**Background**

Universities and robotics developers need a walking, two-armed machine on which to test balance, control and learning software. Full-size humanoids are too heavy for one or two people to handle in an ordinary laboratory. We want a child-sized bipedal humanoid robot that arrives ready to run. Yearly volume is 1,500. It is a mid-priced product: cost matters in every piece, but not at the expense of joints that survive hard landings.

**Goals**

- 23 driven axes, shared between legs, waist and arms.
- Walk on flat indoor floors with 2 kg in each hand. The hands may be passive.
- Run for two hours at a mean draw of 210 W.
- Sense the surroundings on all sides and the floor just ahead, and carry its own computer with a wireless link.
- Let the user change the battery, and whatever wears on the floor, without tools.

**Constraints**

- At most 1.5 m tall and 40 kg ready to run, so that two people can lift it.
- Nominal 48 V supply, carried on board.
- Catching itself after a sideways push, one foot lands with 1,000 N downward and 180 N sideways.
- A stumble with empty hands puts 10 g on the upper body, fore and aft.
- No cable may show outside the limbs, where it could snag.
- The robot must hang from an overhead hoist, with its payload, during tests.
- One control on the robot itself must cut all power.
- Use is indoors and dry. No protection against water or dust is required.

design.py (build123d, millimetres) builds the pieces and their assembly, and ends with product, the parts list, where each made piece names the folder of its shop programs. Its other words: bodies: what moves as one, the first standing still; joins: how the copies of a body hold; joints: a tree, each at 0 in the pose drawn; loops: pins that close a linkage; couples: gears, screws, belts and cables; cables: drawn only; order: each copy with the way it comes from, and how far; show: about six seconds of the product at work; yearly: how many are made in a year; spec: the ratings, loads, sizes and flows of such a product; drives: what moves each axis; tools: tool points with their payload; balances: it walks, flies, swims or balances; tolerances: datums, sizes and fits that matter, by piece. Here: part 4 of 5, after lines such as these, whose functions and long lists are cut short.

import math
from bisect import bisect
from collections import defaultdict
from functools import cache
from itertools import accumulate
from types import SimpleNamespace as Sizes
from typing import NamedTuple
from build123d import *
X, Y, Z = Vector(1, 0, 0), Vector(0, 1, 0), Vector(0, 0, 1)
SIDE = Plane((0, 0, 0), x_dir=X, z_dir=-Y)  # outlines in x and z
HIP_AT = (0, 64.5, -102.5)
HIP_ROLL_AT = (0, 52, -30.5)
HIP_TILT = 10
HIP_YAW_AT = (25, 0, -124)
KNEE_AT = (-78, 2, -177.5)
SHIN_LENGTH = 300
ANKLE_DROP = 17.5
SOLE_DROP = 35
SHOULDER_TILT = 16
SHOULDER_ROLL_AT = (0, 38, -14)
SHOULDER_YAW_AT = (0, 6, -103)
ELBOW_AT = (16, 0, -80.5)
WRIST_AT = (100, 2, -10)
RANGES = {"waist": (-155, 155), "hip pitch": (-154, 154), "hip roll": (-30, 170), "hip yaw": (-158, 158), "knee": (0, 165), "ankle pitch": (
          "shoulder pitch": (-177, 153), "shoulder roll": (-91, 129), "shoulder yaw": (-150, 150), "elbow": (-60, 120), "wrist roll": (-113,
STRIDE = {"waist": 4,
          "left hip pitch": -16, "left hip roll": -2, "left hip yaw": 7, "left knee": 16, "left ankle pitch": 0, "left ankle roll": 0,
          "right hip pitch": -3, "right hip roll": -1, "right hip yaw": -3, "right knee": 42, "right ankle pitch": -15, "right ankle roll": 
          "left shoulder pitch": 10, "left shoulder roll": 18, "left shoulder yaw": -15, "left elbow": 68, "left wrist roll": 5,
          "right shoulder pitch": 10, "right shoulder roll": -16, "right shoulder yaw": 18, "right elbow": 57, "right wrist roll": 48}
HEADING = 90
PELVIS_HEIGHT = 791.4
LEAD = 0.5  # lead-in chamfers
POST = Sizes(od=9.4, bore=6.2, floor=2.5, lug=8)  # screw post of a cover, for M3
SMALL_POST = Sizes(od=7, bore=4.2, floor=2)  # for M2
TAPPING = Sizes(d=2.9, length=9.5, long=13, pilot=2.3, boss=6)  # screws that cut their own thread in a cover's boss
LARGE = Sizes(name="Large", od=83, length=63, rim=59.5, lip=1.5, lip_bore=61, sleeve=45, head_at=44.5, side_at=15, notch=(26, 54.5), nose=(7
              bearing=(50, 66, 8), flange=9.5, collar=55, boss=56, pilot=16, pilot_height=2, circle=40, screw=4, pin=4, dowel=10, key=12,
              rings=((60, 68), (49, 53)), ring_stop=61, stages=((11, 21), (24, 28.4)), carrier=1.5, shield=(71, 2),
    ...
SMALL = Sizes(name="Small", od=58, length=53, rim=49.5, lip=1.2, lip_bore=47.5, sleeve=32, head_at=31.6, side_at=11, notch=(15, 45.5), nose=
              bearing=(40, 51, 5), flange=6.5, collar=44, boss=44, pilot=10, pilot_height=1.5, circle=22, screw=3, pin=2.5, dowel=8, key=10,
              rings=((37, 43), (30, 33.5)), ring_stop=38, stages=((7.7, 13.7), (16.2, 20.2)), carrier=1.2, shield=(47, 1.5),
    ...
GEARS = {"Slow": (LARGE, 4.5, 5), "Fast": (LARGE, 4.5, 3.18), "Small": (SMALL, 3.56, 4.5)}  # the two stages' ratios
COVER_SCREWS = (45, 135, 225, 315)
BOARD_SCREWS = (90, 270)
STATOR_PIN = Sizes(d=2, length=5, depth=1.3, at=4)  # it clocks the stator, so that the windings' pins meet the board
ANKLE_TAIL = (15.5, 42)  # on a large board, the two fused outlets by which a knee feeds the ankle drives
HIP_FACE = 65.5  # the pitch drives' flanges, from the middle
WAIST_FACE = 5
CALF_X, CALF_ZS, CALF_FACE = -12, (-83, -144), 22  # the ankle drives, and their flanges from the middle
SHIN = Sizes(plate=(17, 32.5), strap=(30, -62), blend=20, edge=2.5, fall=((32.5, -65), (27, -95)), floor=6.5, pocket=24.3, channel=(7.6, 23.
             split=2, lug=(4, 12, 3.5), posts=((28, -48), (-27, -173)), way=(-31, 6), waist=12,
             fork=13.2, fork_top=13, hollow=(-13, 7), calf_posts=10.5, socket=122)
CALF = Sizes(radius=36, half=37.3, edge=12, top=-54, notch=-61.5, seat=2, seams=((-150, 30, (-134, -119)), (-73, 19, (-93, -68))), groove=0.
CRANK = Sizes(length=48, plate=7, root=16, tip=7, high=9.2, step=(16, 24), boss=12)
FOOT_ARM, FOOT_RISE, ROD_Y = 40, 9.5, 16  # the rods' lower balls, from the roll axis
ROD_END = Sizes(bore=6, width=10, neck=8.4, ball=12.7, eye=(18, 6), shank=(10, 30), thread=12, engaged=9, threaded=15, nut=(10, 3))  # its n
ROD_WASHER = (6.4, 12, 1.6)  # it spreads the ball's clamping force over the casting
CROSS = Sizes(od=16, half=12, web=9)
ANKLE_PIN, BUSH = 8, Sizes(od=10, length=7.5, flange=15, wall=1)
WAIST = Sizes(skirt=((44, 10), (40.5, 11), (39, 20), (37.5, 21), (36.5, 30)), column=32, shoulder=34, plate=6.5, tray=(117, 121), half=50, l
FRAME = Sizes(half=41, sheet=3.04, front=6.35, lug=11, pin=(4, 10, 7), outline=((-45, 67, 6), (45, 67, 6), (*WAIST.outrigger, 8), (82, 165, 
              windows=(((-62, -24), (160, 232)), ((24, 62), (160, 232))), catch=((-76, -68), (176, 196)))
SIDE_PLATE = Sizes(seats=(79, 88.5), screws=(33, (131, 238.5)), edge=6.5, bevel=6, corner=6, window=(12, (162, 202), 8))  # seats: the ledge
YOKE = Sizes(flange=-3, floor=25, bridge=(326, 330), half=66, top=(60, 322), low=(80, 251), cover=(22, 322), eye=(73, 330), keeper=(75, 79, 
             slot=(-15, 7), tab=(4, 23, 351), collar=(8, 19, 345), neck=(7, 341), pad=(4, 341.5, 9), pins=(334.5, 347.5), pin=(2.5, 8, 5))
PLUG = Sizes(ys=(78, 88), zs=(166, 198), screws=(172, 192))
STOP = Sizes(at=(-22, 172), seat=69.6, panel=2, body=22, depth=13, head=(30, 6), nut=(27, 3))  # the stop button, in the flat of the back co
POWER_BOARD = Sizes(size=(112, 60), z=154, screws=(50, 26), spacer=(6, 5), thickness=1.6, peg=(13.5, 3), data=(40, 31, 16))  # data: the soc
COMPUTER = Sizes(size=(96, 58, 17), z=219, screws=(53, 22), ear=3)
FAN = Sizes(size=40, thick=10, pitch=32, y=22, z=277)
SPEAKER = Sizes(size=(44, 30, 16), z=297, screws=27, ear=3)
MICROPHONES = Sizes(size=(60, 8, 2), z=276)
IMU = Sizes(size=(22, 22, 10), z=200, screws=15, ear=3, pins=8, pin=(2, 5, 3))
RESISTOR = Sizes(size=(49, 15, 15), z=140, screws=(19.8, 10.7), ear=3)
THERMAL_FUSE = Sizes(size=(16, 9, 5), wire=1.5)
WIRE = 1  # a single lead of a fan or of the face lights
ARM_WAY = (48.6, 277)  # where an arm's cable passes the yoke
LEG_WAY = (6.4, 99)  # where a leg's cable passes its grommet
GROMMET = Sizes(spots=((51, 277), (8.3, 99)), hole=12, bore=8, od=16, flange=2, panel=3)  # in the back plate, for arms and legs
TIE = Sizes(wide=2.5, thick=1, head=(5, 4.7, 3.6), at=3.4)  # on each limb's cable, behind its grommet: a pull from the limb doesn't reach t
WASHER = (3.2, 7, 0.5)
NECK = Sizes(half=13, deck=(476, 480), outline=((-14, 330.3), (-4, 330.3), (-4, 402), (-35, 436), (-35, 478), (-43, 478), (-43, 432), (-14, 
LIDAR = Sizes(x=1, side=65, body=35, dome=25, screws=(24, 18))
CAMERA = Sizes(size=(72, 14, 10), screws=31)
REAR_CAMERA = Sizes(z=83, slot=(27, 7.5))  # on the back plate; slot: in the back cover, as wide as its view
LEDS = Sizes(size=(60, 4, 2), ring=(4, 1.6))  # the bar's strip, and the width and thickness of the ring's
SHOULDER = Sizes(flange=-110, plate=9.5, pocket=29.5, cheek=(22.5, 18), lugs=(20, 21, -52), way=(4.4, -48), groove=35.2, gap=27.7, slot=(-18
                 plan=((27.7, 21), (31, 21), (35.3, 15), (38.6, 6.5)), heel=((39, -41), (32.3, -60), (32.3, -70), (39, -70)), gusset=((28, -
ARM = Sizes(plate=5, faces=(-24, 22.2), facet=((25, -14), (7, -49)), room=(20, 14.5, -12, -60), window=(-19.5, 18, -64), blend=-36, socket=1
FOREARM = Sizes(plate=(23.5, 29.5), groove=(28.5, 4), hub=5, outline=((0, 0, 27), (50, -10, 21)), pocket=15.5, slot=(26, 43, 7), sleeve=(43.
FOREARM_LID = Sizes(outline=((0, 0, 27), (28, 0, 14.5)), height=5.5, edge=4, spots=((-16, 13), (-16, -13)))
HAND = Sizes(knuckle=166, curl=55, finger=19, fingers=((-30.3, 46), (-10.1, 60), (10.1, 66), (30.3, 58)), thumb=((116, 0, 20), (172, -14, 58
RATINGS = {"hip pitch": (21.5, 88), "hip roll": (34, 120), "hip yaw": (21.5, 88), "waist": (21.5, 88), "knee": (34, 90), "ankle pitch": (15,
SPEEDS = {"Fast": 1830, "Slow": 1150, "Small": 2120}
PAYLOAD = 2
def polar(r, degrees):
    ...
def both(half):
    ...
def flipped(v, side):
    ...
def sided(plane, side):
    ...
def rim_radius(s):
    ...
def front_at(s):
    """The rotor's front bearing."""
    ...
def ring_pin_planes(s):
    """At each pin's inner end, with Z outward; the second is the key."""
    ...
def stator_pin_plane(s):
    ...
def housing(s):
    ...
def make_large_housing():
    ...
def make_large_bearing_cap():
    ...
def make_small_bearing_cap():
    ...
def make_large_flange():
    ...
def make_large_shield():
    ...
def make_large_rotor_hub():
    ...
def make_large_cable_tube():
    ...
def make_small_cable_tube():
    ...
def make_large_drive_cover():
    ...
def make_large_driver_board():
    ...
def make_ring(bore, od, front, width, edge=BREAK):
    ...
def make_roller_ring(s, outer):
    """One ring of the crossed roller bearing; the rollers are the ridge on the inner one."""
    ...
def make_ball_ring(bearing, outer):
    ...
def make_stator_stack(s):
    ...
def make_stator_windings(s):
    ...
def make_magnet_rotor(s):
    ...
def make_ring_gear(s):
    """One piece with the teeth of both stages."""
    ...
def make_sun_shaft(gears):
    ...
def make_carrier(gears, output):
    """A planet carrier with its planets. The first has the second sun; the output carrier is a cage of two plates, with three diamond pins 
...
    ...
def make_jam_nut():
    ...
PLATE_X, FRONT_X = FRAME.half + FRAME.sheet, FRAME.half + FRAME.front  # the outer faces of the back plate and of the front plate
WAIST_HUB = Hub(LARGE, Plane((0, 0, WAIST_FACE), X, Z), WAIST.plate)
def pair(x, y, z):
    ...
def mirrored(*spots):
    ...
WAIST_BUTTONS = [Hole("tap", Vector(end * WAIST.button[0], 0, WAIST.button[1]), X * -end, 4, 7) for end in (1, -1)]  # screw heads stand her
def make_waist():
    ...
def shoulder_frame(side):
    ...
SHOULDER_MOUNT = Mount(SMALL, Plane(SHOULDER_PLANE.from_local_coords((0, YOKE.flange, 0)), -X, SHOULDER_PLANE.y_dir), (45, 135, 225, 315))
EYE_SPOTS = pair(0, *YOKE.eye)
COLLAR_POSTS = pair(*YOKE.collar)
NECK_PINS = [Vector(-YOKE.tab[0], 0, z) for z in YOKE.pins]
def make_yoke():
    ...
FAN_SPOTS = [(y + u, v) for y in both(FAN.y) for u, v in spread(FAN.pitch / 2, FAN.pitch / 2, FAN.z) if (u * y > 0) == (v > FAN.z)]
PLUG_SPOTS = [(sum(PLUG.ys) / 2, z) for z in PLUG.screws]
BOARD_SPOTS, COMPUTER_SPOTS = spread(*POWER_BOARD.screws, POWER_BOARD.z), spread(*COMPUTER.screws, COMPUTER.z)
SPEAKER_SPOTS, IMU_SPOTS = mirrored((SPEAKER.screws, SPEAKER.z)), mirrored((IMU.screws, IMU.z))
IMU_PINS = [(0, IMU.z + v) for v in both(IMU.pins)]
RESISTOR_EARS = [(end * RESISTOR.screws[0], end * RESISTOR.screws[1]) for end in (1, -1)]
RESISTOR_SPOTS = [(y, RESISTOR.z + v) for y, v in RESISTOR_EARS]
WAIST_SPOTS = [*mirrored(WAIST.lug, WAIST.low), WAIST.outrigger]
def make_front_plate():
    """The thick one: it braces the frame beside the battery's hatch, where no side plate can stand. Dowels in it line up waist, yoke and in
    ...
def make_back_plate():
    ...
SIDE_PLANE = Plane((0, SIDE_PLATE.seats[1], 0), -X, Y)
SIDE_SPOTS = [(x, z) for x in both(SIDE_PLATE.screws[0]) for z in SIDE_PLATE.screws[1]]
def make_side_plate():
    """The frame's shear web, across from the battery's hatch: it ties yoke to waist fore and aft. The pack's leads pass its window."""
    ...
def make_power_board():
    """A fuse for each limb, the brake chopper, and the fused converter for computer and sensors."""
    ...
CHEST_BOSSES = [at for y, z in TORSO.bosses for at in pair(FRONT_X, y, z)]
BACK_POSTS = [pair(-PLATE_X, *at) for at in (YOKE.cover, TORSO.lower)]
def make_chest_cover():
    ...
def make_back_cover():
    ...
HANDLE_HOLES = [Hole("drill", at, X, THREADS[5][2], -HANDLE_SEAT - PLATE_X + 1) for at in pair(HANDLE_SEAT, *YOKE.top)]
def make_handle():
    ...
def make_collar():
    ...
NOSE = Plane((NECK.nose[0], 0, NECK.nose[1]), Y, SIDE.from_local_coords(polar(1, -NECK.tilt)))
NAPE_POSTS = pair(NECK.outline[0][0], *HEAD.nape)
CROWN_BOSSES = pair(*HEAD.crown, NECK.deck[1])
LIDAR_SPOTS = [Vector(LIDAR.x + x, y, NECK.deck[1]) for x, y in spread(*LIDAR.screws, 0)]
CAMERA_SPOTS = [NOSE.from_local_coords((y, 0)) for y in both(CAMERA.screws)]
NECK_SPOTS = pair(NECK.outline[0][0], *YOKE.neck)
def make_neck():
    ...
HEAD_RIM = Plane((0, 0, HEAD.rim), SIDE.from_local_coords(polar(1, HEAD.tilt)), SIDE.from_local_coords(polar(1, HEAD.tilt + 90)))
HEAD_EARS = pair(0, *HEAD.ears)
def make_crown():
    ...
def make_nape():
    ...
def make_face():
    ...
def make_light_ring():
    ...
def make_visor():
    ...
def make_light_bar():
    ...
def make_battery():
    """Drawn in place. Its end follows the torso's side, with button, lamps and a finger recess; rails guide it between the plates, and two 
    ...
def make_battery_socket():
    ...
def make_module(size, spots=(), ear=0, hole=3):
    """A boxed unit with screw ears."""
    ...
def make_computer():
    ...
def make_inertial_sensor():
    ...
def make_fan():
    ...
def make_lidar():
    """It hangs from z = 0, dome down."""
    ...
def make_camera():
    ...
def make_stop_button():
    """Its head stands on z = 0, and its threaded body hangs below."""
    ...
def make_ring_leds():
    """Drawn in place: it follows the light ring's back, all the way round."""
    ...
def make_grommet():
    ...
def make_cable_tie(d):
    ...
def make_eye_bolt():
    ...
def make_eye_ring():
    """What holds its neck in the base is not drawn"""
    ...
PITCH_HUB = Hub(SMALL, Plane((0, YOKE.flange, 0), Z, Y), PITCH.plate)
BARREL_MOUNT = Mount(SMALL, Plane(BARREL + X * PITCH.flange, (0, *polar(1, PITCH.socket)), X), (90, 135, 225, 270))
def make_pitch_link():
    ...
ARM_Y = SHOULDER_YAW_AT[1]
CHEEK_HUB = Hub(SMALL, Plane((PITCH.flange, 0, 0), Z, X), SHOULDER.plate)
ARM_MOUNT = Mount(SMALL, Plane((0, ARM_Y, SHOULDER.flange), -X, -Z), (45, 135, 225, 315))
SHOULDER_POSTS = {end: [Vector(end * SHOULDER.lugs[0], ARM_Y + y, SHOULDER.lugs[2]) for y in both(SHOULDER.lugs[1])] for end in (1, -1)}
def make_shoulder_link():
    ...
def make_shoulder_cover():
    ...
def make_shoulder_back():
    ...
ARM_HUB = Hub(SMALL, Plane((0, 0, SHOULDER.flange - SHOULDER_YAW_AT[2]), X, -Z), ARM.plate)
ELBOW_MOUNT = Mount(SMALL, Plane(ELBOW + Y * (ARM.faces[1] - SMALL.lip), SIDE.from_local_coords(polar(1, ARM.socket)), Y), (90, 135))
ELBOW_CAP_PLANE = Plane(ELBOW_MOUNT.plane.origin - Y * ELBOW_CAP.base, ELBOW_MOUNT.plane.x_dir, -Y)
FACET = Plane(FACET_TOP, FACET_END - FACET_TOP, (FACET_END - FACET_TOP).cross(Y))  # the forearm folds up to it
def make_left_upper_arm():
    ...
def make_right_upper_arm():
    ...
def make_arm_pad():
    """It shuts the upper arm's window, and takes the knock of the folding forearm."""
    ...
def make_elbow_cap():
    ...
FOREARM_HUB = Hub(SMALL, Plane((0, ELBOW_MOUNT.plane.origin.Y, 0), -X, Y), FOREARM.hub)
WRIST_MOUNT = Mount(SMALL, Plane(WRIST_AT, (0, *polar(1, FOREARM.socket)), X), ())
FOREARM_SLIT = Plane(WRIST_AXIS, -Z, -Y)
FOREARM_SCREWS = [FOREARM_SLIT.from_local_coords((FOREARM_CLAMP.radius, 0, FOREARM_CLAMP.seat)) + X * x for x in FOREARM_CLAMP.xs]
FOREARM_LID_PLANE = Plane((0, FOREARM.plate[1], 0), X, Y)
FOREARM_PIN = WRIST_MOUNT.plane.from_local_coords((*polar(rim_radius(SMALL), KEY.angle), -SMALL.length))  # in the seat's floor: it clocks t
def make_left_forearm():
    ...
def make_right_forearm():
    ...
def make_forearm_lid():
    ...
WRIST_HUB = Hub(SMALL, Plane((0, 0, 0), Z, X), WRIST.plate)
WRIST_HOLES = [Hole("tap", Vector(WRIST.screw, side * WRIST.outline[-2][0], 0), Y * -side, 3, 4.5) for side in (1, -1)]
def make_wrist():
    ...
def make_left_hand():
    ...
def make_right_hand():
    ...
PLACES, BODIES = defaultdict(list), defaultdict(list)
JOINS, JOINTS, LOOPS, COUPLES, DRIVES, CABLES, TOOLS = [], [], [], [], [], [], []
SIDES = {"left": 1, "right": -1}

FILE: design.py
class Link(NamedTuple):
    """A body, and a frame on it."""
    body: str
    frame: Location

    def moved(self, by):
        return Link(self.body, self.frame * (Location(by) if isinstance(by, Plane) else by))

    def point(self, at=(0, 0, 0)):
        return [round(v, 4) for v in (self.frame * Pos(Vector(at))).position]

    def way(self, along):
        return [round(v, 6) for v in (self.frame * Pos(Vector(along).normalized())).position - self.frame.position]

    def put(self, piece):
        PLACES[piece].append(self.frame)
        BODIES[self.body].append(f"{piece}-{len(PLACES[piece])}")
        return BODIES[self.body][-1]

    def step(self, copies, along, travel):
        return {"put": [copies] if isinstance(copies, str) else copies, "from": self.way(along), "travel": travel}

    def fit(self, piece, along, travel):
        return self.step(self.put(piece), along, travel)

    def group(self, name, steps, along, travel):
        return [{"group": name, "steps": steps}, self.step("@" + name, along, travel)]

    def screws(self, kind, d, length, seats, along):
        """Screws that go in side by side."""
        name = f"{kind} {'M' * (kind != 'Tapping screw')}{d}x{length}"
        return self.step([self.moved(Plane(at, z_dir=-Vector(along))).put(name) for at in seats], -Vector(along), length + 1)

    def post_screws(self, spots, way, length=8, d=3):
        """In a cover's posts, which rise along way."""
        return self.screws("Cap screw", d, length, [Vector(at) + way * (POST if d == 3 else SMALL_POST).floor for at in spots], -way)

    def hub_screws(self, hub, length, travel=None):
        step = self.screws("Cap screw", hub.drive.screw, length, [hole.at + hole.along * hub.plate for hole in hub.holes()[1:]], -hub.plane.z_dir)
        return step | {"travel": travel or step["travel"]}

    def dowels(self, size, spots, way, depth, into):
        """Pressed so deep into a copy, against way."""
        pins = [self.moved(Plane(Vector(at) - way * depth, z_dir=way)).put(f"Dowel {size[0]}x{size[1]}") for at in spots]
        JOINS.extend([pin, into, "press"] for pin in pins)
        return self.step(pins, way, size[1])

    def side_screws(self, mount):
        """Through a link's sleeve into the drive's housing: the longest even size that stops short of the ring gear."""
        wall = (mount.drive.od - mount.drive.rings[0][1]) / 2
        return [self.screws("Countersunk screw", hole.d, 2 * int((hole.depth + wall - 1.4) / 2), [hole.at], hole.along) for hole in mount.holes()]

    def run(self, *points, side=1):
        """Points of a cable, each with its direction."""
        return [[self.body, self.point(flipped(at, side)), self.way(flipped(along, side))] for at, along in points]


def hinge(name, on, moves, axis, limits=None):
    JOINTS.append({"name": name, "type": "hinge", "on": on.body, "moves": moves.body, "at": moves.point(), "axis": moves.way(axis), **({"range": limits} if limits else {})})


def joint(side, name, on, offset, axis):
    full = f"{side} {name}".strip()
    low, high = RANGES[name] if side != "right" or axis == Y else (-RANGES[name][1], -RANGES[name][0])
    link = Link(full + " link", on.frame * offset * Rot(*(axis * STRIDE[full])))
    hinge(full, on, link, axis, [low - STRIDE[full], high - STRIDE[full]])
    return link


def cable(d, *runs):
    CABLES.append({"d": d, "finish": "black rubber", "through": sum(runs, [])})


class Drive:
    """A joint module. case: the link that holds it, with the frame of its housing; output: likewise for its flange. It is built on the bench:
    the output bearing from the front, the rest from the rear, and the windings' pins are soldered last, through the cover. The rotor is built aside:
    bearings and hub are pressed onto the sun shaft while its collar stands on an anvil, and the set is pressed into the housing by the shield's rim."""

    def __init__(self, name, gears, case, output, rated, peak, axis=None, partner=None):
        s, first, second = GEARS[gears]
        self.s, self.name, self.case, self.output = s, name, case, output
        rotor, carrier = Link(name + " rotor", output.frame), Link(name + " carrier", output.frame)
        size, depth = s.name, s.length + 5
        housing, shield_copy, ring = case.put(f"{size} housing"), case.put(f"{size} shield"), case.put(f"{gears} ring gear")
        flange_copy, tube = output.put(f"{size} flange"), output.put(f"{size} cable tube")
        dowel = output.moved(Pos(s.circle / 2, 0, -s.dowel / 2 - 1)).put(f"Dowel {s.pin}x{s.dowel}")
        ring_pins = [case.moved(plane).fit(f"Dowel {s.pin}x{length}", Z, 14) for plane, length in zip(ring_pin_planes(s), (s.dowel, s.key))]
        stator_pin = case.moved(stator_pin_plane(s)).fit(f"Dowel {STATOR_PIN.d}x{STATOR_PIN.length}", Z, 8)
        cover, pad, liner, bush = case.put(f"{size} drive cover"), case.put(f"{size} gap pad"), output.put(f"{size} liner"), case.put(f"{size} cable bush")
        board = case.moved(Pos(0, 0, -s.board_at) * Rot(180, 0, 0)).put(f"{size} driver board")
        races = [case.put(f"{size} roller outer ring"), output.put(f"{size} roller inner ring")]
        sun, middle, last = rotor.put(f"{gears} sun shaft"), carrier.put(f"{gears} first carrier"), output.put(f"{gears} output carrier")
        bearings = [[link.moved(Pos(0, 0, -at - sizes[2])).put(f"{size} {place} bearing {which}") for link, which in ((case, "outer"), (rotor, "inner"))]
                    for place, at, sizes in (("front", front_at(s), s.front_bearing), ("rear", s.rear_at, s.rear_bearing))]
        stator = [case.put(f"{size} stator"), case.put(f"{size} windings")]
        hub, magnets, encoder, output_encoder = rotor.put(f"{size} rotor hub"), rotor.put(f"{size} magnet rotor"), rotor.put(f"{size} rotor encoder ring"), output.put(f"{size} output encoder ring")
        JOINS.extend([[races[0], housing, "glue"], [races[1], flange_copy, "glue"], [tube, flange_copy, "press"], [dowel, flange_copy, "press"], [ring, housing, "glue"], [last, flange_copy, "press"],
                      *([pin["put"][0], housing, "press"] for pin in (*ring_pins, stator_pin)), [pad, cover, "glue"], [liner, tube, "glue"], [bush, board, "glue"], [stator[1], board, "solder"],
                      [shield_copy, housing, "press"], [stator[0], housing, "glue"], [hub, sun, "press"], [magnets, hub, "glue"], [encoder, hub, "glue"], [output_encoder, tube, "glue"],
                      *([inner, sun, "press"] for _, inner in bearings), *([outer, shield_copy, "glue"] for outer, _ in bearings)])
        on_anvil = [{"put": [sun]}, *(case.step(rings, -Z, depth) for rings in bearings), case.step(shield_copy, -Z, depth),
                    *case.group(name + " magnets", [{"put": [hub]}, case.step(magnets, Z, 25), case.step(encoder, -Z, 5)], -Z, depth)]
        self.steps = [
            {"put": [housing]},
            *case.group(name + " output", [{"put": [flange_copy]}, case.step(races, Z, 15), case.step(tube, Z, depth), case.step(liner, Z, depth), case.step(dowel, Z, 12)], Z, depth),
            case.fit(f"{size} bearing cap", Z, 15), case.step([ring, last, middle], -Z, depth), *ring_pins,
            *case.group(name + " rotor set", on_anvil, -Z, depth), stator_pin, case.step(stator, -Z, depth), case.step(output_encoder, -Z, 15),
            *case.group(name + " driver", [{"put": [cover]}, case.step(pad, Z, 8), case.step(board, Z, 8), case.step(bush, -Z, 8),
                                           case.screws("Button screw", 2, 5, [(*polar(s.board_screws, a), -s.board_at) for a in BOARD_SCREWS], -Z)], -Z, 15),
            case.screws("Cap screw", 2, 6, [(*polar(rim_radius(s), a), 2 - s.length) for a in COVER_SCREWS], Z)]
        driven = next(j for j in JOINTS if j["moves"] == output.body)
        for link, follows, ratio, between in ((carrier, driven["name"], second, [middle, last]), (rotor, carrier.body, first, [sun, middle])):
            JOINTS.append({"name": link.body, "type": "hinge", "on": case.body, "moves": link.body, "at": link.point(), "axis": driven["axis"]})
            COUPLES.append({"follows": link.body, "drive": follows, "ratio": ratio, "between": between, "unit": True})
        DRIVES.append({"joint": axis or driven["name"], "by": [stator[0], magnets], "rated": rated, "peak": peak, "speed": SPEEDS[gears], **({"with": partner} if partner else {})})
        self.level, self.bend = -s.board_at - s.board - s.cable / 2 - 1.4, 3.1 * s.cable

    def fitted(self, way, travel=None):
        """Into its seat, from the flange's side (1) or from the rear (-1)."""
        return self.case.group(self.name + " drive", self.steps, Z * way, travel or self.s.length + 10)

    def cap_screws(self):
        return self.case.post_screws(cap_spots(self.s, Plane.XY), -Z, 10, 2)

    def leaving(self, tail=None, beside=0):
        """The drive's own lead, from where it is soldered to the board, into the tube and, if it is the only one, down to the flange."""
        past, (start, angle) = -0.2 * self.s.cable, tail or self.s.tail  # it swings past the axis, clear of the tube's end
        bent = self.case.moved(Rot(0, 0, angle)).run(((start, beside, self.level), -X), ((self.bend + past, beside, self.level), -X), ((past, beside, self.level + self.bend), Z))
        return bent if beside else bent + self.output.run(((0, 0, 0), Z))

    def arriving(self, r=None, way=-1):
        """A cable that comes along the housing at radius r, and turns in to the socket."""
        turn = [((r, 0, self.level - way * self.bend), Z * way), ((r - self.bend, 0, self.level), -X)] if r else []
        return self.case.run(*turn, ((self.s.socket + 3, 0, self.level), -X))


def drive_between(name, gears, on, mount, moves, hub, *rating, **words):
    return Drive(name, gears, on.moved(mount.plane), moves.moved(hub.plane), *rating, **words)


def crank_angle(k, pitch):
    """Of the upper (0) or lower (1) crank above the level, for the foot's pitch; and where the rod's two balls lie in the shin, as (x, z)."""
    centre, foot = Vector(CALF_X, CALF_ZS[k]), foot_ball(pitch)
    span = foot - centre
    angle = math.degrees(math.atan2(span.Y, span.X) + math.acos((CRANK.length ** 2 + span.length ** 2 - rod_centres(k) ** 2) / (2 * CRANK.length * span.length)))
    return angle, centre + Vector(polar(CRANK.length, angle)), foot


def ankle(side, shin, cross, foot):
    """Two drives, each with a crank and a rod to the foot's post. Gives the drives, and the steps that fit them and the rods."""
    s, drives, steps, linkage = SIDES[side], [], [], []
    for k, (place, axis, partner) in enumerate((("upper", "pitch", "roll"), ("lower", "roll", "pitch"))):
        name, mount, y = f"{side} {place} ankle", ANKLE_MOUNTS[k].on(s), s * ROD_Y * (2 * k - 1)
        angle, top, bottom = crank_angle(k, STRIDE[f"{side} ankle pitch"])
        crank = Link(name + " crank", shin.frame).moved(Plane(mount.plane.origin, SIDE.from_local_coords(polar(1, angle)), mount.plane.z_dir))
        hinge(crank.body, shin, crank, Z)
        # Both drives work both axes, together for pitch and opposed for roll; each is listed under one of them
        drives.append(Drive(name, "Small", shin.moved(mount.plane), crank, *RATINGS["ankle " + axis], f"{side} ankle {axis}", f"{side} ankle {partner}"))
        steps += [*drives[k].fitted(-1), *shin.side_screws(mount), crank.fit("Crank", Z, 12), crank.hub_screws(CRANK_HUB, 12)]
        top, bottom = Vector(top.X, y, top.Y), Vector(bottom.X, y, bottom.Y)
        up = (top - bottom).normalized()
        link = Link(name + " rod", shin.frame).moved(Plane((top + bottom) / 2, Y.cross(up), up))
        parts = [{"put": [link.put(("Long rod", "Short rod")[k])]}]
        for turn, holder in ((0, crank), (180, foot)):
            eye = link.moved(Rot(0, turn, 0) * Pos(0, 0, rod_centres(k) / 2))
            parts.append(eye.moved(Pos(0, 0, -ROD_END.shank[1] - ROD_END.nut[1])).fit("Jam nut", Z, 14))
            parts.append(eye.step([eye.put("Rod end"), Link(holder.body, eye.frame).put("Rod end ball")], Z, 12))
        JOINTS.append({"name": link.body, "type": "ball", "on": crank.body, "moves": link.body, "at": shin.point(top), "axis": shin.way(up)})
        LOOPS.append({"between": [link.body, foot.body], "at": shin.point(bottom), "type": "ball"})
        seats = crank.moved(Plane(CRANK_SEAT, z_dir=-Z)), foot.moved(Plane(flipped(FOOT_SEATS[k], s), z_dir=Y * y))
        path = [[travel * v for v in shin.way(along)] for along, travel in ((X, 18), (Z, 45), (X, 130))]  # from in front, down into the foot's shell, and back between the washers
        linkage[:0] = [*(seat.fit("Rod end washer", Z, 3) for seat in seats), {"group": link.body, "steps": parts}, {"put": ["@" + link.body], "path": path},  # the short rod first: the long one hides its upper screw
                       *(seat.screws("Cap screw", ROD_END.bore, 20, [Z * (ROD_WASHER[2] + ROD_END.width)], -Z) for seat in seats)]
    bushes = [(cross.moved(Plane(at + way * CROSS.half, z_dir=way)), way) for at, axis in ((Z * 0, Y), (Z * -ANKLE_DROP, X)) for way in (axis, -axis)]
    parts = [{"put": [cross.put("Ankle cross")]}, *(link.fit("Bush", Z, 10) for link, _ in bushes)]
    JOINS.extend([step["put"][0], parts[0]["put"][0], "press"] for step in parts[1:])
    casting, pad = foot.put("Foot"), foot.moved(Pos(0, 0, -SOLE_DROP)).put("Foot pad")
    pins = [link.moved(Plane(axis * (-length / 2), z_dir=axis)).fit(f"Dowel {ANKLE_PIN}x{length}", -Z, 45) for link, axis, length in ((foot, X, 40), (shin.moved(Pos(0, 0, -SHIN_LENGTH)), Y, 36))]
    JOINS.extend([[pad, casting, "glue"], [pins[0]["put"][0], casting, "press"], [pins[1]["put"][0], f"{side.title()} shin-1", "press"]])
    steps += shin.group(side + " foot", [{"put": [casting]}, foot.step(pad, -Z, 5), *foot.group(side + " cross", parts, Z, 40), pins[0],
                                         foot.fit("Foot shell", Z, 55), foot.post_screws(FOOT_POSTS, Z)], -Z, 40)
    return drives, [*steps, pins[1], *linkage]


def leg(side, pelvis):
    s, name = SIDES[side], side.title()
    pitched = joint(side, "hip pitch", pelvis, Pos(flipped(HIP_AT, s)), Y)
    to_roll = Pos(flipped(HIP_ROLL_AT, s)) * Rot(0, -HIP_TILT, 0)
    hip, roll = pitched.moved(to_roll), joint(side, "hip roll", pitched, to_roll, X)
    turned_in = joint(side, "hip yaw", roll, Pos(HIP_YAW_AT), Z)
    to_knee = Pos(flipped(KNEE_AT, s)) * Rot(0, HIP_TILT, 0)
    thigh, shin = turned_in.moved(to_knee), joint(side, "knee", turned_in, to_knee, Y)
    cross = joint(side, "ankle pitch", shin, Pos(0, 0, -SHIN_LENGTH), Y)
    foot = joint(side, "ankle roll", cross, Pos(0, 0, -ANKLE_DROP), X)
    pitch = drive_between(side + " hip pitch", "Fast", pelvis, HIP_MOUNT.on(s), hip, HIP_HUB.on(s), *RATINGS["hip pitch"])
    swing = drive_between(side + " hip roll", "Slow", hip, ROLL_MOUNT.on(s), roll, ROLL_HUB, *RATINGS["hip roll"])
    yaw = drive_between(side + " hip yaw", "Fast", roll, YAW_MOUNT, thigh, THIGH_HUB.on(s), *RATINGS["hip yaw"])
    knee = drive_between(side + " knee", "Slow", thigh, KNEE_MOUNT.on(s), shin, SHIN_HUB.on(s), *RATINGS["knee"])
    shin_copy, lid = shin.put(name + " shin"), shin.moved(Rot(0, 0, 90 - 90 * s) * Location(KNEE_DISC_PLANE))
    (upper, lower), ankle_steps = ankle(side, shin, cross, foot)
    strip = shin.moved(sided(GROOVE_PLANE, s)).fit("Groove strip", X, 10)
    JOINS.append([strip["put"][0], shin_copy, "glue"])
    with_knee = [{"put": [thigh.put(name + " thigh")]}, *knee.fitted(1), *thigh.side_screws(KNEE_MOUNT.on(s)), thigh.screws("Cap screw", 3, 12, [flipped(at, s) for at in KNEE_SCREWS], -KNEE_SLIT.z_dir),
                 thigh.moved(sided(KNEE_CAP_PLANE, s)).fit("Knee cap", Z, 40), knee.cap_screws()]
    steps = [
        *pitch.fitted(1), *pelvis.side_screws(HIP_MOUNT.on(s)),
        hip.fit(name + " hip link", Y * s, 20), hip.hub_screws(HIP_HUB.on(s), 14, 110), *swing.fitted(-1), *hip.side_screws(ROLL_MOUNT.on(s)),
        hip.fit(name + " hip cap", -X, 30), swing.cap_screws(), hip.post_screws([flipped(HIP_POST, s)], -X),
        roll.fit("Roll link", X, 20), roll.hub_screws(ROLL_HUB, 16), *yaw.fitted(1), *roll.side_screws(YAW_MOUNT),
        *thigh.group(side + " thigh", with_knee, THIGH_HUB.plane.z_dir, 20), thigh.hub_screws(THIGH_HUB.on(s), 16, 140),
        *shin.group(side + " shin", [{"put": [shin_copy]}, *ankle_steps], Y * s, 80), shin.hub_screws(SHIN_HUB.on(s), 14),
        lid.fit("Knee lid", Z, 15), lid.post_screws(KNEE_DISC_SPOTS, Z), strip,
        roll.fit("Roll cover", X, 40), roll.post_screws(ROLL_POSTS, X, 6), thigh.fit(name + " thigh cover", X, 60), thigh.post_screws([flipped(at, s) for at in THIGH_POSTS], X, 6),
        shin.fit(name + " shin cover", X, 70), shin.post_screws([flipped(at, s) for at in SHIN_POSTS], X, 6, 2), shin.fit("Calf cover", -X, 55), shin.screws("Cap screw", 3, 8, [at - X * CALF.seat for at in CALF_POSTS], X),
        {"put": [foot.put("Shoe sole"), foot.put("Shoe upper")], "in_place": "tied"}]  # the soft shoe is pulled over the shell and laced

    hub, bend, low = HIP_HUB.plane.origin, pitch.bend, THIGH_HUB.plane
    cable(LARGE.cable, pitch.leaving(), hip.run((hub + Y * 2, Y), (hub + (-bend, 2 + bend, 0), -X), side=s), swing.arriving(47.5))
    cable(LARGE.cable, swing.leaving(), roll.run(((28, 0, 0), X), ((42, 0, -14), -Z)), yaw.arriving(44, 1))
    cable(LARGE.cable, yaw.leaving(), thigh.run((low.origin + low.z_dir * 12, low.z_dir), ((52, -13, 130), (0, -0.2, -1)), ((51, -20, 74), (-0.05, -0.1, -1)), side=s),
          knee.case.run(((46.2 + bend, 0, knee.level + 2 * bend), -X)), knee.arriving(46.2))
    down, way, bend, bed = SHIN_DOWN, Vector(SHIN.way[0], 0, CALF_MIDDLE), upper.bend, Y * (SHIN.channel[1] + SMALL.cable / 2 + LEAD)
    across, over = (way - (CALF_X, 0, CALF_ZS[0])).normalized(), SMALL.length - CALF_FACE + 1.7
    ends = upper.arriving(), shin.run((Y * over + down * 57 - X * 2.2, down), (way - across * bend + Y * over, across), (way + Y * (over - bend), -Y), side=s) + lower.arriving(36)
    for beside, end in zip(both(SMALL.cable / 2 + 0.25), ends[::-1]):  # side by side through the knee and down the strap; the lower drive's lead goes on over the upper drive
        at = bed + down.cross(Y) * beside
        cable(SMALL.cable, knee.leaving(ANKLE_TAIL, s * beside), shin.run((at - Y * bend, Y), (at + down * bend, down), (at + down * 40, down), side=s), end)
    return pitch, steps


def arm(side, torso):
    s, name = SIDES[side], side.title()
    half_turn = Rot(0, 0, 90 - 90 * s)
    pitched = joint(side, "shoulder pitch", torso, shoulder_frame(s), Y)
    rolled = joint(side, "shoulder roll", pitched, Pos(flipped(SHOULDER_ROLL_AT, s)) * Rot(-s * SHOULDER_TILT, 0, 0), X)
    upper = joint(side, "shoulder yaw", rolled, Pos(flipped(SHOULDER_YAW_AT, s)), Z)
    fore = joint(side, "elbow", upper, Pos(ELBOW_AT), Y)
    wrist = joint(side, "wrist roll", fore, Pos(flipped(WRIST_AT, s)), X)
    barrel, shoulder = pitched.moved(half_turn), rolled.moved(half_turn)
    pitch = drive_between(side + " shoulder pitch", "Small", torso, SHOULDER_MOUNT.on(s), barrel, PITCH_HUB, *RATINGS["arm"])
    roll = drive_between(side + " shoulder roll", "Small", barrel, BARREL_MOUNT, shoulder, CHEEK_HUB, *RATINGS["arm"])
    yaw = drive_between(side + " shoulder yaw", "Small", shoulder, ARM_MOUNT, upper, ARM_HUB, *RATINGS["arm"])
    elbow = drive_between(side + " elbow", "Small", upper, ELBOW_MOUNT.on(s), fore, FOREARM_HUB.on(s), *RATINGS["arm"])
    twist = drive_between(side + " wrist roll", "Small", fore, WRIST_MOUNT.on(s), wrist, WRIST_HUB, *RATINGS["arm"])
    lid, pad, hand = fore.moved(sided(FOREARM_LID_PLANE, s)), upper.moved(FACET).fit("Arm pad", Z, 8), wrist.put(name + " hand")
    limb = [
        {"put": [shoulder.put("Shoulder link")]}, *yaw.fitted(1), *shoulder.side_screws(ARM_MOUNT),
        upper.fit(name + " upper arm", -Z, 15), upper.hub_screws(ARM_HUB, 10, 110), *elbow.fitted(1), *upper.side_screws(ELBOW_MOUNT.on(s)),
        upper.moved(sided(ELBOW_CAP_PLANE, s)).fit("Elbow cap", Z, 15), elbow.cap_screws(), pad,
        fore.fit(name + " forearm", Y * s, 15), fore.hub_screws(FOREARM_HUB.on(s), 10), fore.dowels(FOREARM.pin, [flipped(FOREARM_PIN, s)], X, FOREARM.pin[2], f"{name} forearm-1"),
        *twist.fitted(1, 30), fore.screws("Cap screw", 3, 12, [flipped(at, s) for at in FOREARM_SCREWS], flipped(-FOREARM_SLIT.z_dir, s)),
        lid.fit("Forearm lid", Z, 10), lid.post_screws(FOREARM_LID.spots, Z, 6, 2),
        wrist.fit("Wrist", X, 15), wrist.hub_screws(WRIST_HUB, 10), wrist.step(hand, X, 20), *(wrist.screws("Button screw", 3, 8, [hole.at - hole.along * (HAND.seat - abs(hole.at.Y))], hole.along) for hole in WRIST_HOLES)]
    steps = [
        barrel.fit("Pitch link", Y, 15), barrel.hub_screws(PITCH_HUB, 10, 85), *roll.fitted(-1), *barrel.side_screws(BARREL_MOUNT),
        *shoulder.group(side + " arm", limb, X, 20), shoulder.hub_screws(CHEEK_HUB, 14),
        *(step for piece, end in (("Shoulder cover", 1), ("Shoulder back", -1)) for step in (shoulder.fit(piece, X * end, 45), shoulder.post_screws(SHOULDER_POSTS[end], X * end, 6, 2)))]
    JOINS.extend([[pad["put"][0], f"{name} upper arm-1", "glue"], [twist.steps[0]["put"][0], f"{name} forearm-1", "clamp"]])
    TOOLS.append({"on": hand, "at": wrist.point((HAND.core[2], 0, 0)), "payload_kg": PAYLOAD})

    bend = pitch.bend
    cable(SMALL.cable, pitch.leaving(), barrel.run(((-bend, YOKE.flange + bend + 0.6, 1.5), (-1, 0.1, 0.25))), roll.arriving(34))
    x, level, turn = SHOULDER.groove + 1.8, SHOULDER.way[1], -SMALL.socket - 7
    down, socket = Vector(0, ARM_Y, level + bend).normalized(), Vector(turn, ARM_Y, SHOULDER.flange - yaw.level)
    aside = Vector(0, math.sqrt(4 * bend ** 2 - (level - socket.Z) ** 2), level - socket.Z)  # over the lid, and round in a tilted loop
    cable(SMALL.cable, roll.leaving(), shoulder.run((X * (x - bend), X), (X * x + down * bend, down), ((x, ARM_Y - 0.4, level + bend), (0, 0.1, -1)), ((x - bend, ARM_Y, level), -X), ((12, ARM_Y, level), -X),
                                                    (socket + aside, -X), (socket + aside / 2 - X * bend, -aside), (socket, X)), yaw.arriving())
    cable(SMALL.cable, yaw.leaving(), upper.run(((0, 0, -16), -Z), ((1.5, -1, -35), -Z), ((1.5, -11.4, -45.4), -Y), side=s), elbow.arriving(ARM.way[0]))
    out = ELBOW_MOUNT.plane.origin.Y + bend
    cable(SMALL.cable, elbow.leaving(), fore.run(((bend, out, 0), X), ((FOREARM.slot[0], out, 0), X), side=s), twist.case.run(((SMALL.socket, 0, -SMALL.length + 1), Z)))
    return pitch, steps


def head(torso):
    neck, nose, lidar = torso.put("Neck"), torso.moved(NOSE), torso.moved(Pos(LIDAR.x, 0, NECK.deck[0]))
    leds = torso.moved(Plane((NOSE.from_local_coords((0, CAMERA.size[1] / 2 + 1)).X, 0, NECK.deck[1] - LEDS.size[1] / 2 - LEAD), Y, X)).fit("LED strip", Z, 5)
    face, ring, strip, visor, bar = (torso.put(piece) for piece in ("Face", "Light ring", "Ring LED strip", "Visor", "Light bar"))
    JOINS.extend([[leds["put"][0], neck, "glue"], [ring, face, "glue"], [strip, ring, "glue"], [visor, ring, "glue"], [bar, visor, "glue"]])
    return [{"put": [neck]}, torso.step(lidar.put("Lidar"), Y, 80), torso.screws("Cap screw", 3, 8, LIDAR_SPOTS, -Z),
            nose.fit("Camera", Z, 15), torso.screws("Cap screw", 2, 10, [at + NOSE.z_dir * (CAMERA.size[2] - 4) for at in CAMERA_SPOTS], -NOSE.z_dir), leds,
            torso.fit("Crown", Z, 50), torso.screws("Tapping screw", TAPPING.d, TAPPING.long, [Vector(at.X, at.Y, NECK.deck[0]) for at in CROWN_BOSSES], Z),
            torso.fit("Nape", -HEAD_RIM.x_dir, 70), torso.post_screws(NAPE_POSTS, -X),
            *torso.group("face", [{"put": [face]}, *torso.group("ring", [{"put": [ring]}, torso.step(strip, -X, 40)], X, 50), *(torso.step(copy, X, 50) for copy in (visor, bar))], X, 80),
            torso.screws("Tapping screw", TAPPING.d, TAPPING.length, [at - X * POST.floor for at in HEAD_EARS], X)]

def trunk(pelvis, torso):
    front, back = torso.moved(Plane((FRONT_X, 0, 0), Y, X)), torso.moved(Plane((-PLATE_X, 0, 0), -Y, -X))  # on the plates' outer faces: across, up, out
    waist = drive_between("waist", "Fast", pelvis, WAIST_MOUNT, torso, WAIST_HUB, *RATINGS["waist"])
    (left, left_steps), (right, right_steps) = (arm(side, torso) for side in SIDES)
    flank, spacer, level = torso.moved(SIDE_PLANE), POWER_BOARD.spacer[1], POWER_BOARD.spacer[1] + POWER_BOARD.thickness

    def on(spots, height=0):
        return [Vector(y, z, height) for y, z in spots]

    def on_washers(length, spots, height):
        return [back.step([back.moved(Pos(at)).put("Washer") for at in on(spots, height)], Z, 5), back.screws("Cap screw", 3, length, on(spots, height + WASHER[2]), -Z)]

    ties = [back.moved(Pos(side * y, z, TIE.at) * Rot(0, 0, 90 - 90 * side)).put(name) for name, (y, z) in (("Arm cable tie", ARM_WAY), ("Leg cable tie", LEG_WAY)) for side in (1, -1)]
    microphones, front_plate = front.moved(Pos(0, MICROPHONES.z)).fit("Microphone array", Z, 5), torso.moved(Pos(FRAME.half, 0, 0)).put("Front plate")
    resistor, cut_out = (front.moved(Pos(0, RESISTOR.z, height)).put(piece) for piece, height in (("Brake resistor", 0), ("Thermal fuse", RESISTOR.size[2])))
    battery, back_plate = torso.put("Battery"), torso.moved(Pos(-PLATE_X, 0, 0)).put("Back plate")
    grommets = [back.moved(Pos(at)).put("Grommet") for at in on(mirrored(*GROMMET.spots))]
    JOINS.extend([grommet, back_plate, "snap"] for grommet in grommets)
    JOINS.extend([[microphones["put"][0], front_plate, "glue"], [cut_out, resistor, "glue"], [battery, front_plate, "snap"], [battery, back_plate, "snap"]])  # the pack's latches are drawn back by its grip, and are drawn rigid
    yoke = [{"put": [torso.put("Yoke")]}, torso.dowels(FRAME.pin, pair(FRAME.half, *YOKE.cover), X, FRAME.pin[2], "Yoke-1"), torso.dowels(YOKE.pin, NECK_PINS, -X, YOKE.pin[2], "Yoke-1"),
            *left.fitted(1), *torso.side_screws(SHOULDER_MOUNT), *right.fitted(1), *torso.side_screws(SHOULDER_MOUNT.on(-1)),
            *(torso.step([torso.moved(Pos(at)).put(piece) for piece in ("Eye bolt", "Eye ring")], Z, 15) for at in EYE_SPOTS)]
    steps = [
        *waist.fitted(1), *pelvis.side_screws(WAIST_MOUNT), torso.fit("Waist", Z, 15), torso.hub_screws(WAIST_HUB, 14),
        *(torso.screws("Button screw", 4, 6, [hole.at], hole.along) for hole in WAIST_BUTTONS), torso.dowels(FRAME.pin, pair(FRAME.half, *WAIST.pin), X, FRAME.pin[2], "Waist-1"),
        *torso.group("front", [{"put": [front_plate]}, front.moved(Pos(0, SPEAKER.z)).fit("Speaker", Z, 5), front.screws("Cap screw", 3, 8, on(SPEAKER_SPOTS, SPEAKER.ear), -Z),
                               front.dowels(IMU.pin, IMU_PINS, Z, IMU.pin[2], front_plate), front.moved(Pos(0, IMU.z)).fit("Inertial sensor", Z, 5), front.screws("Cap screw", 3, 8, on(IMU_SPOTS, IMU.ear), -Z),
                               front.step(resistor, Z, 5), front.screws("Cap screw", 3, 8, on(RESISTOR_SPOTS, RESISTOR.ear), -Z), front.step(cut_out, Z, 5), microphones], X, 20),
        front.screws("Button screw", 5, 16, on(WAIST_SPOTS), -Z), *torso.group("yoke", yoke, -X, 20), front.screws("Button screw", 5, 16, on(mirrored(YOKE.top, YOKE.low)), -Z),
        torso.fit("Battery socket", -X, 20), front.screws("Cap screw", 3, 14, on(PLUG_SPOTS), -Z),
        *torso.group("head", head(torso), -X, 40), torso.screws("Cap screw", 4, 16, NECK_SPOTS, X),
        *torso.group("back", [{"put": [back_plate]}, back.step(grommets, Z, 8),
                              back.step([back.moved(Pos(at)).put("Spacer") for at in on(BOARD_SPOTS)], Z, 5), back.moved(Pos(0, POWER_BOARD.z, spacer)).fit("Power board", Z, 10),
                              *on_washers(10, BOARD_SPOTS, level), back.moved(Pos(0, COMPUTER.z)).fit("Computer", Z, 20), back.screws("Cap screw", 3, 6, on(COMPUTER_SPOTS, COMPUTER.ear), -Z),
                              back.step([back.moved(Pos(y, FAN.z)).put("Fan") for y in both(FAN.y)], Z, 15), *on_washers(14, FAN_SPOTS, FAN.thick),
                              back.moved(Pos(0, REAR_CAMERA.z)).fit("Camera", Z, 15), back.screws("Cap screw", 2, 8, on([(y, REAR_CAMERA.z) for y in both(CAMERA.screws)], CAMERA.size[2] - 4), -Z)], -X, 20),
        torso.screws("Button screw", 5, 12, [(-PLATE_X, *at) for at in WAIST_SPOTS + mirrored(YOKE.low)], X), torso.screws("Cap screw", 3, 10, [(-PLATE_X, *at) for at in PLUG_SPOTS], X),
        flank.fit("Side plate", Z, 20), flank.screws("Button screw", 5, 12, on(SIDE_SPOTS, FRAME.sheet), -Z),
        {"put": ties, "in_place": "tied"}, torso.fit("Chest cover", X, 90), torso.screws("Tapping screw", TAPPING.d, TAPPING.long, [at - X * FRAME.front for at in CHEST_BOSSES], X),
        *torso.group("back cover", [{"put": [torso.put("Back cover")]}, torso.moved(Plane((-STOP.seat, *STOP.at), z_dir=-X)).fit("Stop button", Z, 20),
                                    torso.moved(Plane((STOP.panel - STOP.seat, *STOP.at), z_dir=X)).fit("Stop button nut", Z, 15)], -X, 80), torso.post_screws(BACK_POSTS[0], -X, 12), torso.post_screws(BACK_POSTS[1], -X, 6),
        torso.fit("Handle", -X, 30), torso.screws("Cap screw", 5, 60, [hole.at for hole in HANDLE_HOLES], X),
        *(step for link in (torso, torso.moved(Rot(0, 0, 180))) for step in (link.fit("Collar", X, 60), link.post_screws(COLLAR_POSTS, X))),
        torso.step(battery, -Y, 200), *left_steps, *right_steps]
    return waist, (left, right), steps


def trunk_cables(pelvis, torso, waist, hips, shoulders):
    x = -PLATE_X - POWER_BOARD.spacer[1] - 6  # the plugs' height on the power board
    tie, lead, flat = -PLATE_X - TIE.at, FRONT_X + RESISTOR.size[2] / 2, FRONT_X + MICROPHONES.size[2]  # the heights of the ties on the back plate, and of the leads on the front plate
    bend, loop, beside = waist.bend, -LARGE.socket - 10, LARGE.cable / 2 + 0.1
    for s, fed, shoulder in zip((1, -1), (waist, hips[1]), shoulders):
        socket = Vector(loop, 0, WAIST_FACE + waist.level) if s > 0 else Vector(loop, -HIP_FACE - waist.level, HIP_AT[2])
        low = socket.Z - 2 * bend  # down between the hips, out of the pelvis' window, and back up into the socket
        cable(LARGE.cable, torso.run(((x, 9, 127), -Z), ((x - 4.5, LEG_WAY[0], LEG_WAY[1] + 12.5), -Z), ((tie, *LEG_WAY), X), ((-FRAME.half, *LEG_WAY), X), ((-14, beside, LEG_WAY[1]), X), ((0, beside, LEG_WAY[1] - 14), -Z), ((0, beside, 5), -Z), side=s),
              pelvis.run(((-s * beside, 0, -50), -Z), ((-s * beside, 0, low + bend), -Z), ((-s * beside - bend, 0, low), -X), ((loop, 0, low), -X), ((loop - bend, socket.Y / 2, low + bend), (0, socket.Y / 2, bend)), (socket, X)), fed.arriving())
        cable(SMALL.cable, torso.run(((x, 54, 169), Y), ((x, 66, 169), Y), ((x, 76, 179), Z), ((x, 76, 222), Z), ((x - 4, ARM_WAY[0], ARM_WAY[1] - 10), Z), ((tie, *ARM_WAY), X), side=s), shoulder.arriving())
        for y in (FAN.y - WIRE, FAN.y + WIRE):
            cable(WIRE, torso.run(((-50, y, FAN.z - FAN.size / 2), -Z), ((-50, y, COMPUTER.z + COMPUTER.size[1] / 2), -Z), side=s))
    socket = Vector(loop, HIP_FACE + waist.level, HIP_AT[2])
    cable(LARGE.cable, waist.case.run(((*polar(*LARGE.tail), waist.level + 1), (1, 0.1, -0.7))), pelvis.run(((-20, 11.5, -63), (-1, -0.1, -0.55)), ((-43.2, 8, -79.4), (-1, -0.15, -0.58)), (socket + (-bend, 1.5, bend), (0, -0.1, -1)), (socket, X)), hips[0].arriving())
    z, end, over, clear = RESISTOR.z, RESISTOR.size[0] / 2, FRONT_X + RESISTOR.size[2] + THERMAL_FUSE.size[2] / 2, SIDE_PLATE.seats[1] + FRAME.sheet + 3
    for u, last in zip(both(THERMAL_FUSE.wire), ([((lead, 74, z + 2), (0, -1, -0.3)), ((lead, end, z), -Y)], [((lead, 74, z + 6), (0, -1, -0.3)), ((over, end, z), -Y), ((over, THERMAL_FUSE.size[0] / 2, z), -Y)])):
        cable(THERMAL_FUSE.wire, torso.run(((x, 52, z + u), Y), ((x, 74, z + u + 4), (0, 1, 0.3)), ((-36, clear, z + u + 10), X), ((37, clear, z + u + 10), X), *last))  # out to the resistor, and back from its thermal fuse
    cable(THERMAL_FUSE.wire, torso.run(((lead, -end, z), -Y), ((over, -end - 1, z), Y), ((over, -THERMAL_FUSE.size[0] / 2, z), Y)))  # from the resistor's far end to the fuse
    for z, to in zip(PLUG.screws, (148, 160)):  # the pack's plus and minus
        cable(LARGE.cable, torso.run(((0, PLUG.ys[1], z), Y), ((-12.5, PLUG.ys[1] + 12.5, z), -X), ((-34, 99, z - 4), (-1, 0, -0.2)), ((x, 76, to + 4), (0, -1, -0.3)), ((x, 52, to), -Y)))
    cable(1.5, torso.run(((0, PLUG.ys[1], 182), Y), ((-12.5, PLUG.ys[1] + 12.5, 182), -X), ((-34, 99, 178), (-1, 0, -0.2)), ((x, 76, 158), (0, -1, -0.3)), ((x, 52, 154), -Y),
                         ((-60, STOP.at[0] + STOP.body / 2, STOP.at[1]), -Y)))  # the stop loop, between those two
    cable(SMALL.cable, torso.run(((-49, -CAMERA.size[0] / 2, REAR_CAMERA.z), -Y), ((-48, -60, 107), Z), ((-48, -60, 205), Z), ((-49, -COMPUTER.size[0] / 2, COMPUTER.z), Y)))  # rear camera
    cable(SMALL.cable, torso.run(((x, 0, 172), Z), ((x, 0, COMPUTER.z - COMPUTER.size[1] / 2), Z)))
    (to_left, to_right, to_computer), mouth, under = POWER_BOARD.data, POWER_BOARD.z + POWER_BOARD.size[1] / 2 - 2, COMPUTER.z - COMPUTER.size[1] / 2
    cable(2, torso.run(((x + 2, to_computer, mouth), Z), ((x + 2, to_computer, under), Z)))  # all four RS-485 pairs
    for s, y in ((1, to_left), (-1, to_right)):  # an arm's pair runs under the computer, and joins its bundle at the supply's plug
        cable(1.5, torso.run(((x + 2, y, mouth), Z), ((x + 2, y + 5 * s, under - 3), Y * s), ((x - 3, y + 16 * s, under - 3), Y * s), ((x - 3, 57 * s, under - 3), Y * s),
                             ((x - 3, 65 * s, under - 11), -Z), ((x - 2, 57 * s, under - 19), Y * -s), ((x - 1, 53 * s, under - 19), Y * -s)))
    top = COMPUTER.z + COMPUTER.size[1] / 2
    for s, end in ((1, [((-20, 20, 425), Z), ((-20, 20, NECK.deck[0] - LIDAR.body), Z)]), (-1, [((13, 25, 414), (1, 0.2, 1)), ((38.5, 28, 448), Z), ((38.5, 28, 460), Z)])):  # lidar, camera
        cable(SMALL.cable, torso.run(((-57, 2, top), Z), ((-57, 2, 318), Z), ((-44, 2, 331), X), ((-32, 2, 331), X), ((-21.5, 2, 341.5), Z), ((-17.5, 14, 362), (0.4, 0.5, 1)), ((-10, 17.5, 378), (0.1, 0.1, 1)), *end, side=s))
    for u in both(0.7 * WIRE):  # face lights
        cable(WIRE, torso.run(((52 + u, 33, 467), (0.5, 0, 1)), ((52 + u, 29, 477), (0, -1, 0.3))))
        cable(WIRE, torso.run(((50.5, -30, 477.5 + u), -Y), ((47, -38, 477.5 + u), (-1, -1, 0)), ((42.5, -44.5, 477.5 + u), (-0.3, -1, 0))))
    cable(SMALL.cable, torso.run(((-52, COMPUTER.size[0] / 2, 225), Y), ((-52, 80, 228), Y), ((-34, 98, 232), X), ((37, 98, 232), X), ((lead, 80, 240), (0, -1, 0.3)), ((lead, SPEAKER.size[0] / 2, SPEAKER.z - 9), (0, -1, 0.3))))
    cable(1.5, torso.run(((flat, 0, SPEAKER.z - SPEAKER.size[1] / 2), -Z), ((flat, 0, MICROPHONES.z + 2), -Z)))
    cable(1.5, torso.run(((flat, 0, MICROPHONES.z - 2), -Z), ((flat + 2, 0, IMU.z + IMU.size[1] / 2), -Z)))


def robot():
    pelvis = Link("pelvis", Pos(0, 0, PELVIS_HEIGHT) * Rot(0, 0, HEADING))
    steps = [{"put": [pelvis.put("Pelvis")]}]
    hips, leg_steps = zip(*(leg(side, pelvis) for side in SIDES))
    torso = joint("", "waist", pelvis, Location(), Z)
    waist, shoulders, trunk_steps = trunk(pelvis, torso)
    trunk_cables(pelvis, torso, waist, hips, shoulders)
    covers = [step for link in (pelvis, pelvis.moved(Rot(0, 0, 180))) for step in (link.fit("Pelvis cover", X, 70), link.post_screws(PELVIS_POSTS, X))]
    seated = 2 + len(HIP_MOUNT.angles)  # all three drives go into the pelvis first
    return steps + leg_steps[0][:seated] + leg_steps[1][:seated] + trunk_steps[:seated] + covers + leg_steps[0][seated:] + leg_steps[1][seated:] + trunk_steps[seated:]


ORDER = robot()


def copies(piece, part):
    return [place * part for place in PLACES[piece]]


if __name__ == "__main__":
    assembly = Compound(children=[
        *copies("Pelvis", make_pelvis()),  # Pelvis
        *copies("Left shin", make_left_shin()),  # Left shin
        *copies("Crank", make_crank()),  # Crank
        *copies("Long rod", make_long_rod()),  # Long rod
        *copies("Jam nut", make_jam_nut()),  # Jam nut
        *copies("Rod end", make_rod_end()),  # Rod end
        *copies("Rod end ball", make_rod_end_ball()),  # Rod end ball
        *copies("Short rod", make_short_rod()),  # Short rod
        *copies("Ankle cross", make_ankle_cross()),  # Ankle cross
        *copies("Bush", make_bush()),  # Bush
        *copies("Foot", make_foot()),  # Foot
        *copies("Foot pad", make_foot_pad()),  # Foot pad
        *copies("Foot shell", make_foot_shell()),  # Foot shell
        *copies("Rod end washer", make_ring(*ROD_WASHER[:2], -ROD_WASHER[2], ROD_WASHER[2])),  # Rod end washer
        *copies("Left thigh", make_left_thigh()),  # Left thigh
        *copies("Knee cap", make_knee_cap()),  # Knee cap
        *copies("Left hip link", make_left_hip_link()),  # Left hip link
        *copies("Left hip cap", make_left_hip_cap()),  # Left hip cap
        *copies("Roll link", make_roll_link()),  # Roll link
        *copies("Knee lid", make_knee_lid()),  # Knee lid
        *copies("Groove strip", make_groove_strip()),  # Groove strip
        *copies("Roll cover", make_roll_cover()),  # Roll cover
        *copies("Left thigh cover", make_left_thigh_cover()),  # Left thigh cover
        *copies("Left shin cover", make_left_shin_cover()),  # Left shin cover
        *copies("Calf cover", make_calf_cover()),  # Calf cover
        *copies("Shoe sole", make_shoe_sole()),  # Shoe sole
        *copies("Shoe upper", make_shoe_upper()),  # Shoe upper
        *copies("Right shin", make_right_shin()),  # Right shin
        *copies("Right thigh", make_right_thigh()),  # Right thigh
        *copies("Right hip link", make_right_hip_link()),  # Right hip link
        *copies("Right hip cap", make_right_hip_cap()),  # Right hip cap
        *copies("Right thigh cover", make_right_thigh_cover()),  # Right thigh cover
        *copies("Right shin cover", make_right_shin_cover()),  # Right shin cover
        *copies("Arm pad", make_arm_pad()),  # Arm pad
        *copies("Left hand", make_left_hand()),  # Left hand
        *copies("Shoulder link", make_shoulder_link()),  # Shoulder link
        *copies("Left upper arm", make_left_upper_arm()),  # Left upper arm
        *copies("Elbow cap", make_elbow_cap()),  # Elbow cap
        *copies("Left forearm", make_left_forearm()),  # Left forearm
        *copies("Forearm lid", make_forearm_lid()),  # Forearm lid
        *copies("Wrist", make_wrist()),  # Wrist
        *copies("Pitch link", make_pitch_link()),  # Pitch link
        *copies("Shoulder cover", make_shoulder_cover()),  # Shoulder cover
        *copies("Shoulder back", make_shoulder_back()),  # Shoulder back
        *copies("Right hand", make_right_hand()),  # Right hand
        *copies("Right upper arm", make_right_upper_arm()),  # Right upper arm
        *copies("Right forearm", make_right_forearm()),  # Right forearm
        *copies("Arm cable tie", make_cable_tie(SMALL.cable)),  # Arm cable tie
        *copies("Leg cable tie", make_cable_tie(LARGE.cable)),  # Leg cable tie
        *copies("Microphone array", make_module(MICROPHONES.size)),  # Microphone array
        *copies("Front plate", make_front_plate()),  # Front plate
        *copies("Battery", make_battery()),  # Battery
        *copies("Back plate", make_back_plate()),  # Back plate
        *copies("Side plate", make_side_plate()),  # Side plate
        *copies("Yoke", make_yoke()),  # Yoke
        *copies("Eye bolt", make_eye_bolt()),  # Eye bolt
        *copies("Eye ring", make_eye_ring()),  # Eye ring
        *copies("Waist", make_waist()),  # Waist
        *copies("Speaker", make_module(SPEAKER.size, mirrored((SPEAKER.screws, 0)), SPEAKER.ear)),  # Speaker
        *copies("Inertial sensor", make_inertial_sensor()),  # Inertial sensor
        *copies("Brake resistor", make_module(RESISTOR.size, RESISTOR_EARS, RESISTOR.ear)),  # Brake resistor
        *copies("Thermal fuse", make_module(THERMAL_FUSE.size)),  # Thermal fuse
        *copies("Battery socket", make_battery_socket()),  # Battery socket
        *copies("Neck", make_neck()),  # Neck
        *copies("LED strip", make_module(LEDS.size)),  # LED strip
        *copies("Face", make_face()),  # Face
        *copies("Light ring", make_light_ring()),  # Light ring
        *copies("Ring LED strip", make_ring_leds()),  # Ring LED strip
        *copies("Visor", make_visor()),  # Visor
        *copies("Light bar", make_light_bar()),  # Light bar
        *copies("Lidar", make_lidar()),  # Lidar
        *copies("Camera", make_camera()),  # Camera
        *copies("Stop button", make_stop_button()),  # Stop button
        *copies("Stop button nut", make_ring(STOP.body, STOP.nut[0], -STOP.nut[1], STOP.nut[1])),  # Stop button nut
        *copies("Crown", make_crown()),  # Crown
        *copies("Nape", make_nape()),  # Nape
        *copies("Grommet", make_grommet()),  # Grommet
        *copies("Spacer", make_ring(3.2, POWER_BOARD.spacer[0], -POWER_BOARD.spacer[1], POWER_BOARD.spacer[1])),  # Spacer
        *copies("Power board", make_power_board()),  # Power board
        *copies("Washer", make_ring(*WASHER[:2], -WASHER[2], WASHER[2])),  # Washer
        *copies("Computer", make_computer()),  # Computer
        *copies("Fan", make_fan()),  # Fan
        *copies("Chest cover", make_chest_cover()),  # Chest cover
        *copies("Back cover", make_back_cover()),  # Back cover
        *copies("Handle", make_handle()),  # Handle
        *copies("Collar", make_collar()),  # Collar
        *copies("Pelvis cover", make_pelvis_cover()),  # Pelvis cover
        *copies("Fast first carrier", make_carrier("Fast", False)),  # Fast first carrier
        *copies("Fast output carrier", make_carrier("Fast", True)),  # Fast output carrier
        *copies("Fast ring gear", make_ring_gear(LARGE)),  # Fast ring gear
        *copies("Fast sun shaft", make_sun_shaft("Fast")),  # Fast sun shaft
        *copies("Large bearing cap", make_large_bearing_cap()),  # Large bearing cap
        *copies("Large cable bush", make_cable_bush(LARGE)),  # Large cable bush
        *copies("Large cable tube", make_large_cable_tube()),  # Large cable tube
        *copies("Large drive cover", make_large_drive_cover()),  # Large drive cover
        *copies("Large driver board", make_large_driver_board()),  # Large driver board
        *copies("Large flange", make_large_flange()),  # Large flange
        *copies("Large front bearing inner", make_ball_ring(LARGE.front_bearing, False)),  # Large front bearing inner
        *copies("Large front bearing outer", make_ball_ring(LARGE.front_bearing, True)),  # Large front bearing outer
        *copies("Large gap pad", make_gap_pad(LARGE)),  # Large gap pad
        *copies("Large housing", make_large_housing()),  # Large housing
        *copies("Large liner", make_liner(LARGE)),  # Large liner
        *copies("Large magnet rotor", make_magnet_rotor(LARGE)),  # Large magnet rotor
        *copies("Large output encoder ring", make_output_magnet(LARGE)),  # Large output encoder ring
        *copies("Large rear bearing inner", make_ball_ring(LARGE.rear_bearing, False)),  # Large rear bearing inner
        *copies("Large rear bearing outer", make_ball_ring(LARGE.rear_bearing, True)),  # Large rear bearing outer
        *copies("Large roller inner ring", make_roller_ring(LARGE, False)),  # Large roller inner ring
        *copies("Large roller outer ring", make_roller_ring(LARGE, True)),  # Large roller outer ring
        *copies("Large rotor encoder ring", make_rotor_magnet(LARGE)),  # Large rotor encoder ring
        *copies("Large rotor hub", make_large_rotor_hub()),  # Large rotor hub
        *copies("Large shield", make_large_shield()),  # Large shield
        *copies("Large stator", make_stator_stack(LARGE)),  # Large stator
        *copies("Large windings", make_stator_windings(LARGE)),  # Large windings
        *copies("Slow first carrier", make_carrier("Slow", False)),  # Slow first carrier
        *copies("Slow output carrier", make_carrier("Slow", True)),  # Slow output carrier
        *copies("Slow ring gear", make_ring_gear(LARGE)),  # Slow ring gear
        *copies("Slow sun shaft", make_sun_shaft("Slow")),  # Slow sun shaft
        *copies("Small bearing cap", make_small_bearing_cap()),  # Small bearing cap
        *copies("Small cable bush", make_cable_bush(SMALL)),  # Small cable bush
        *copies("Small cable tube", make_small_cable_tube()),  # Small cable tube
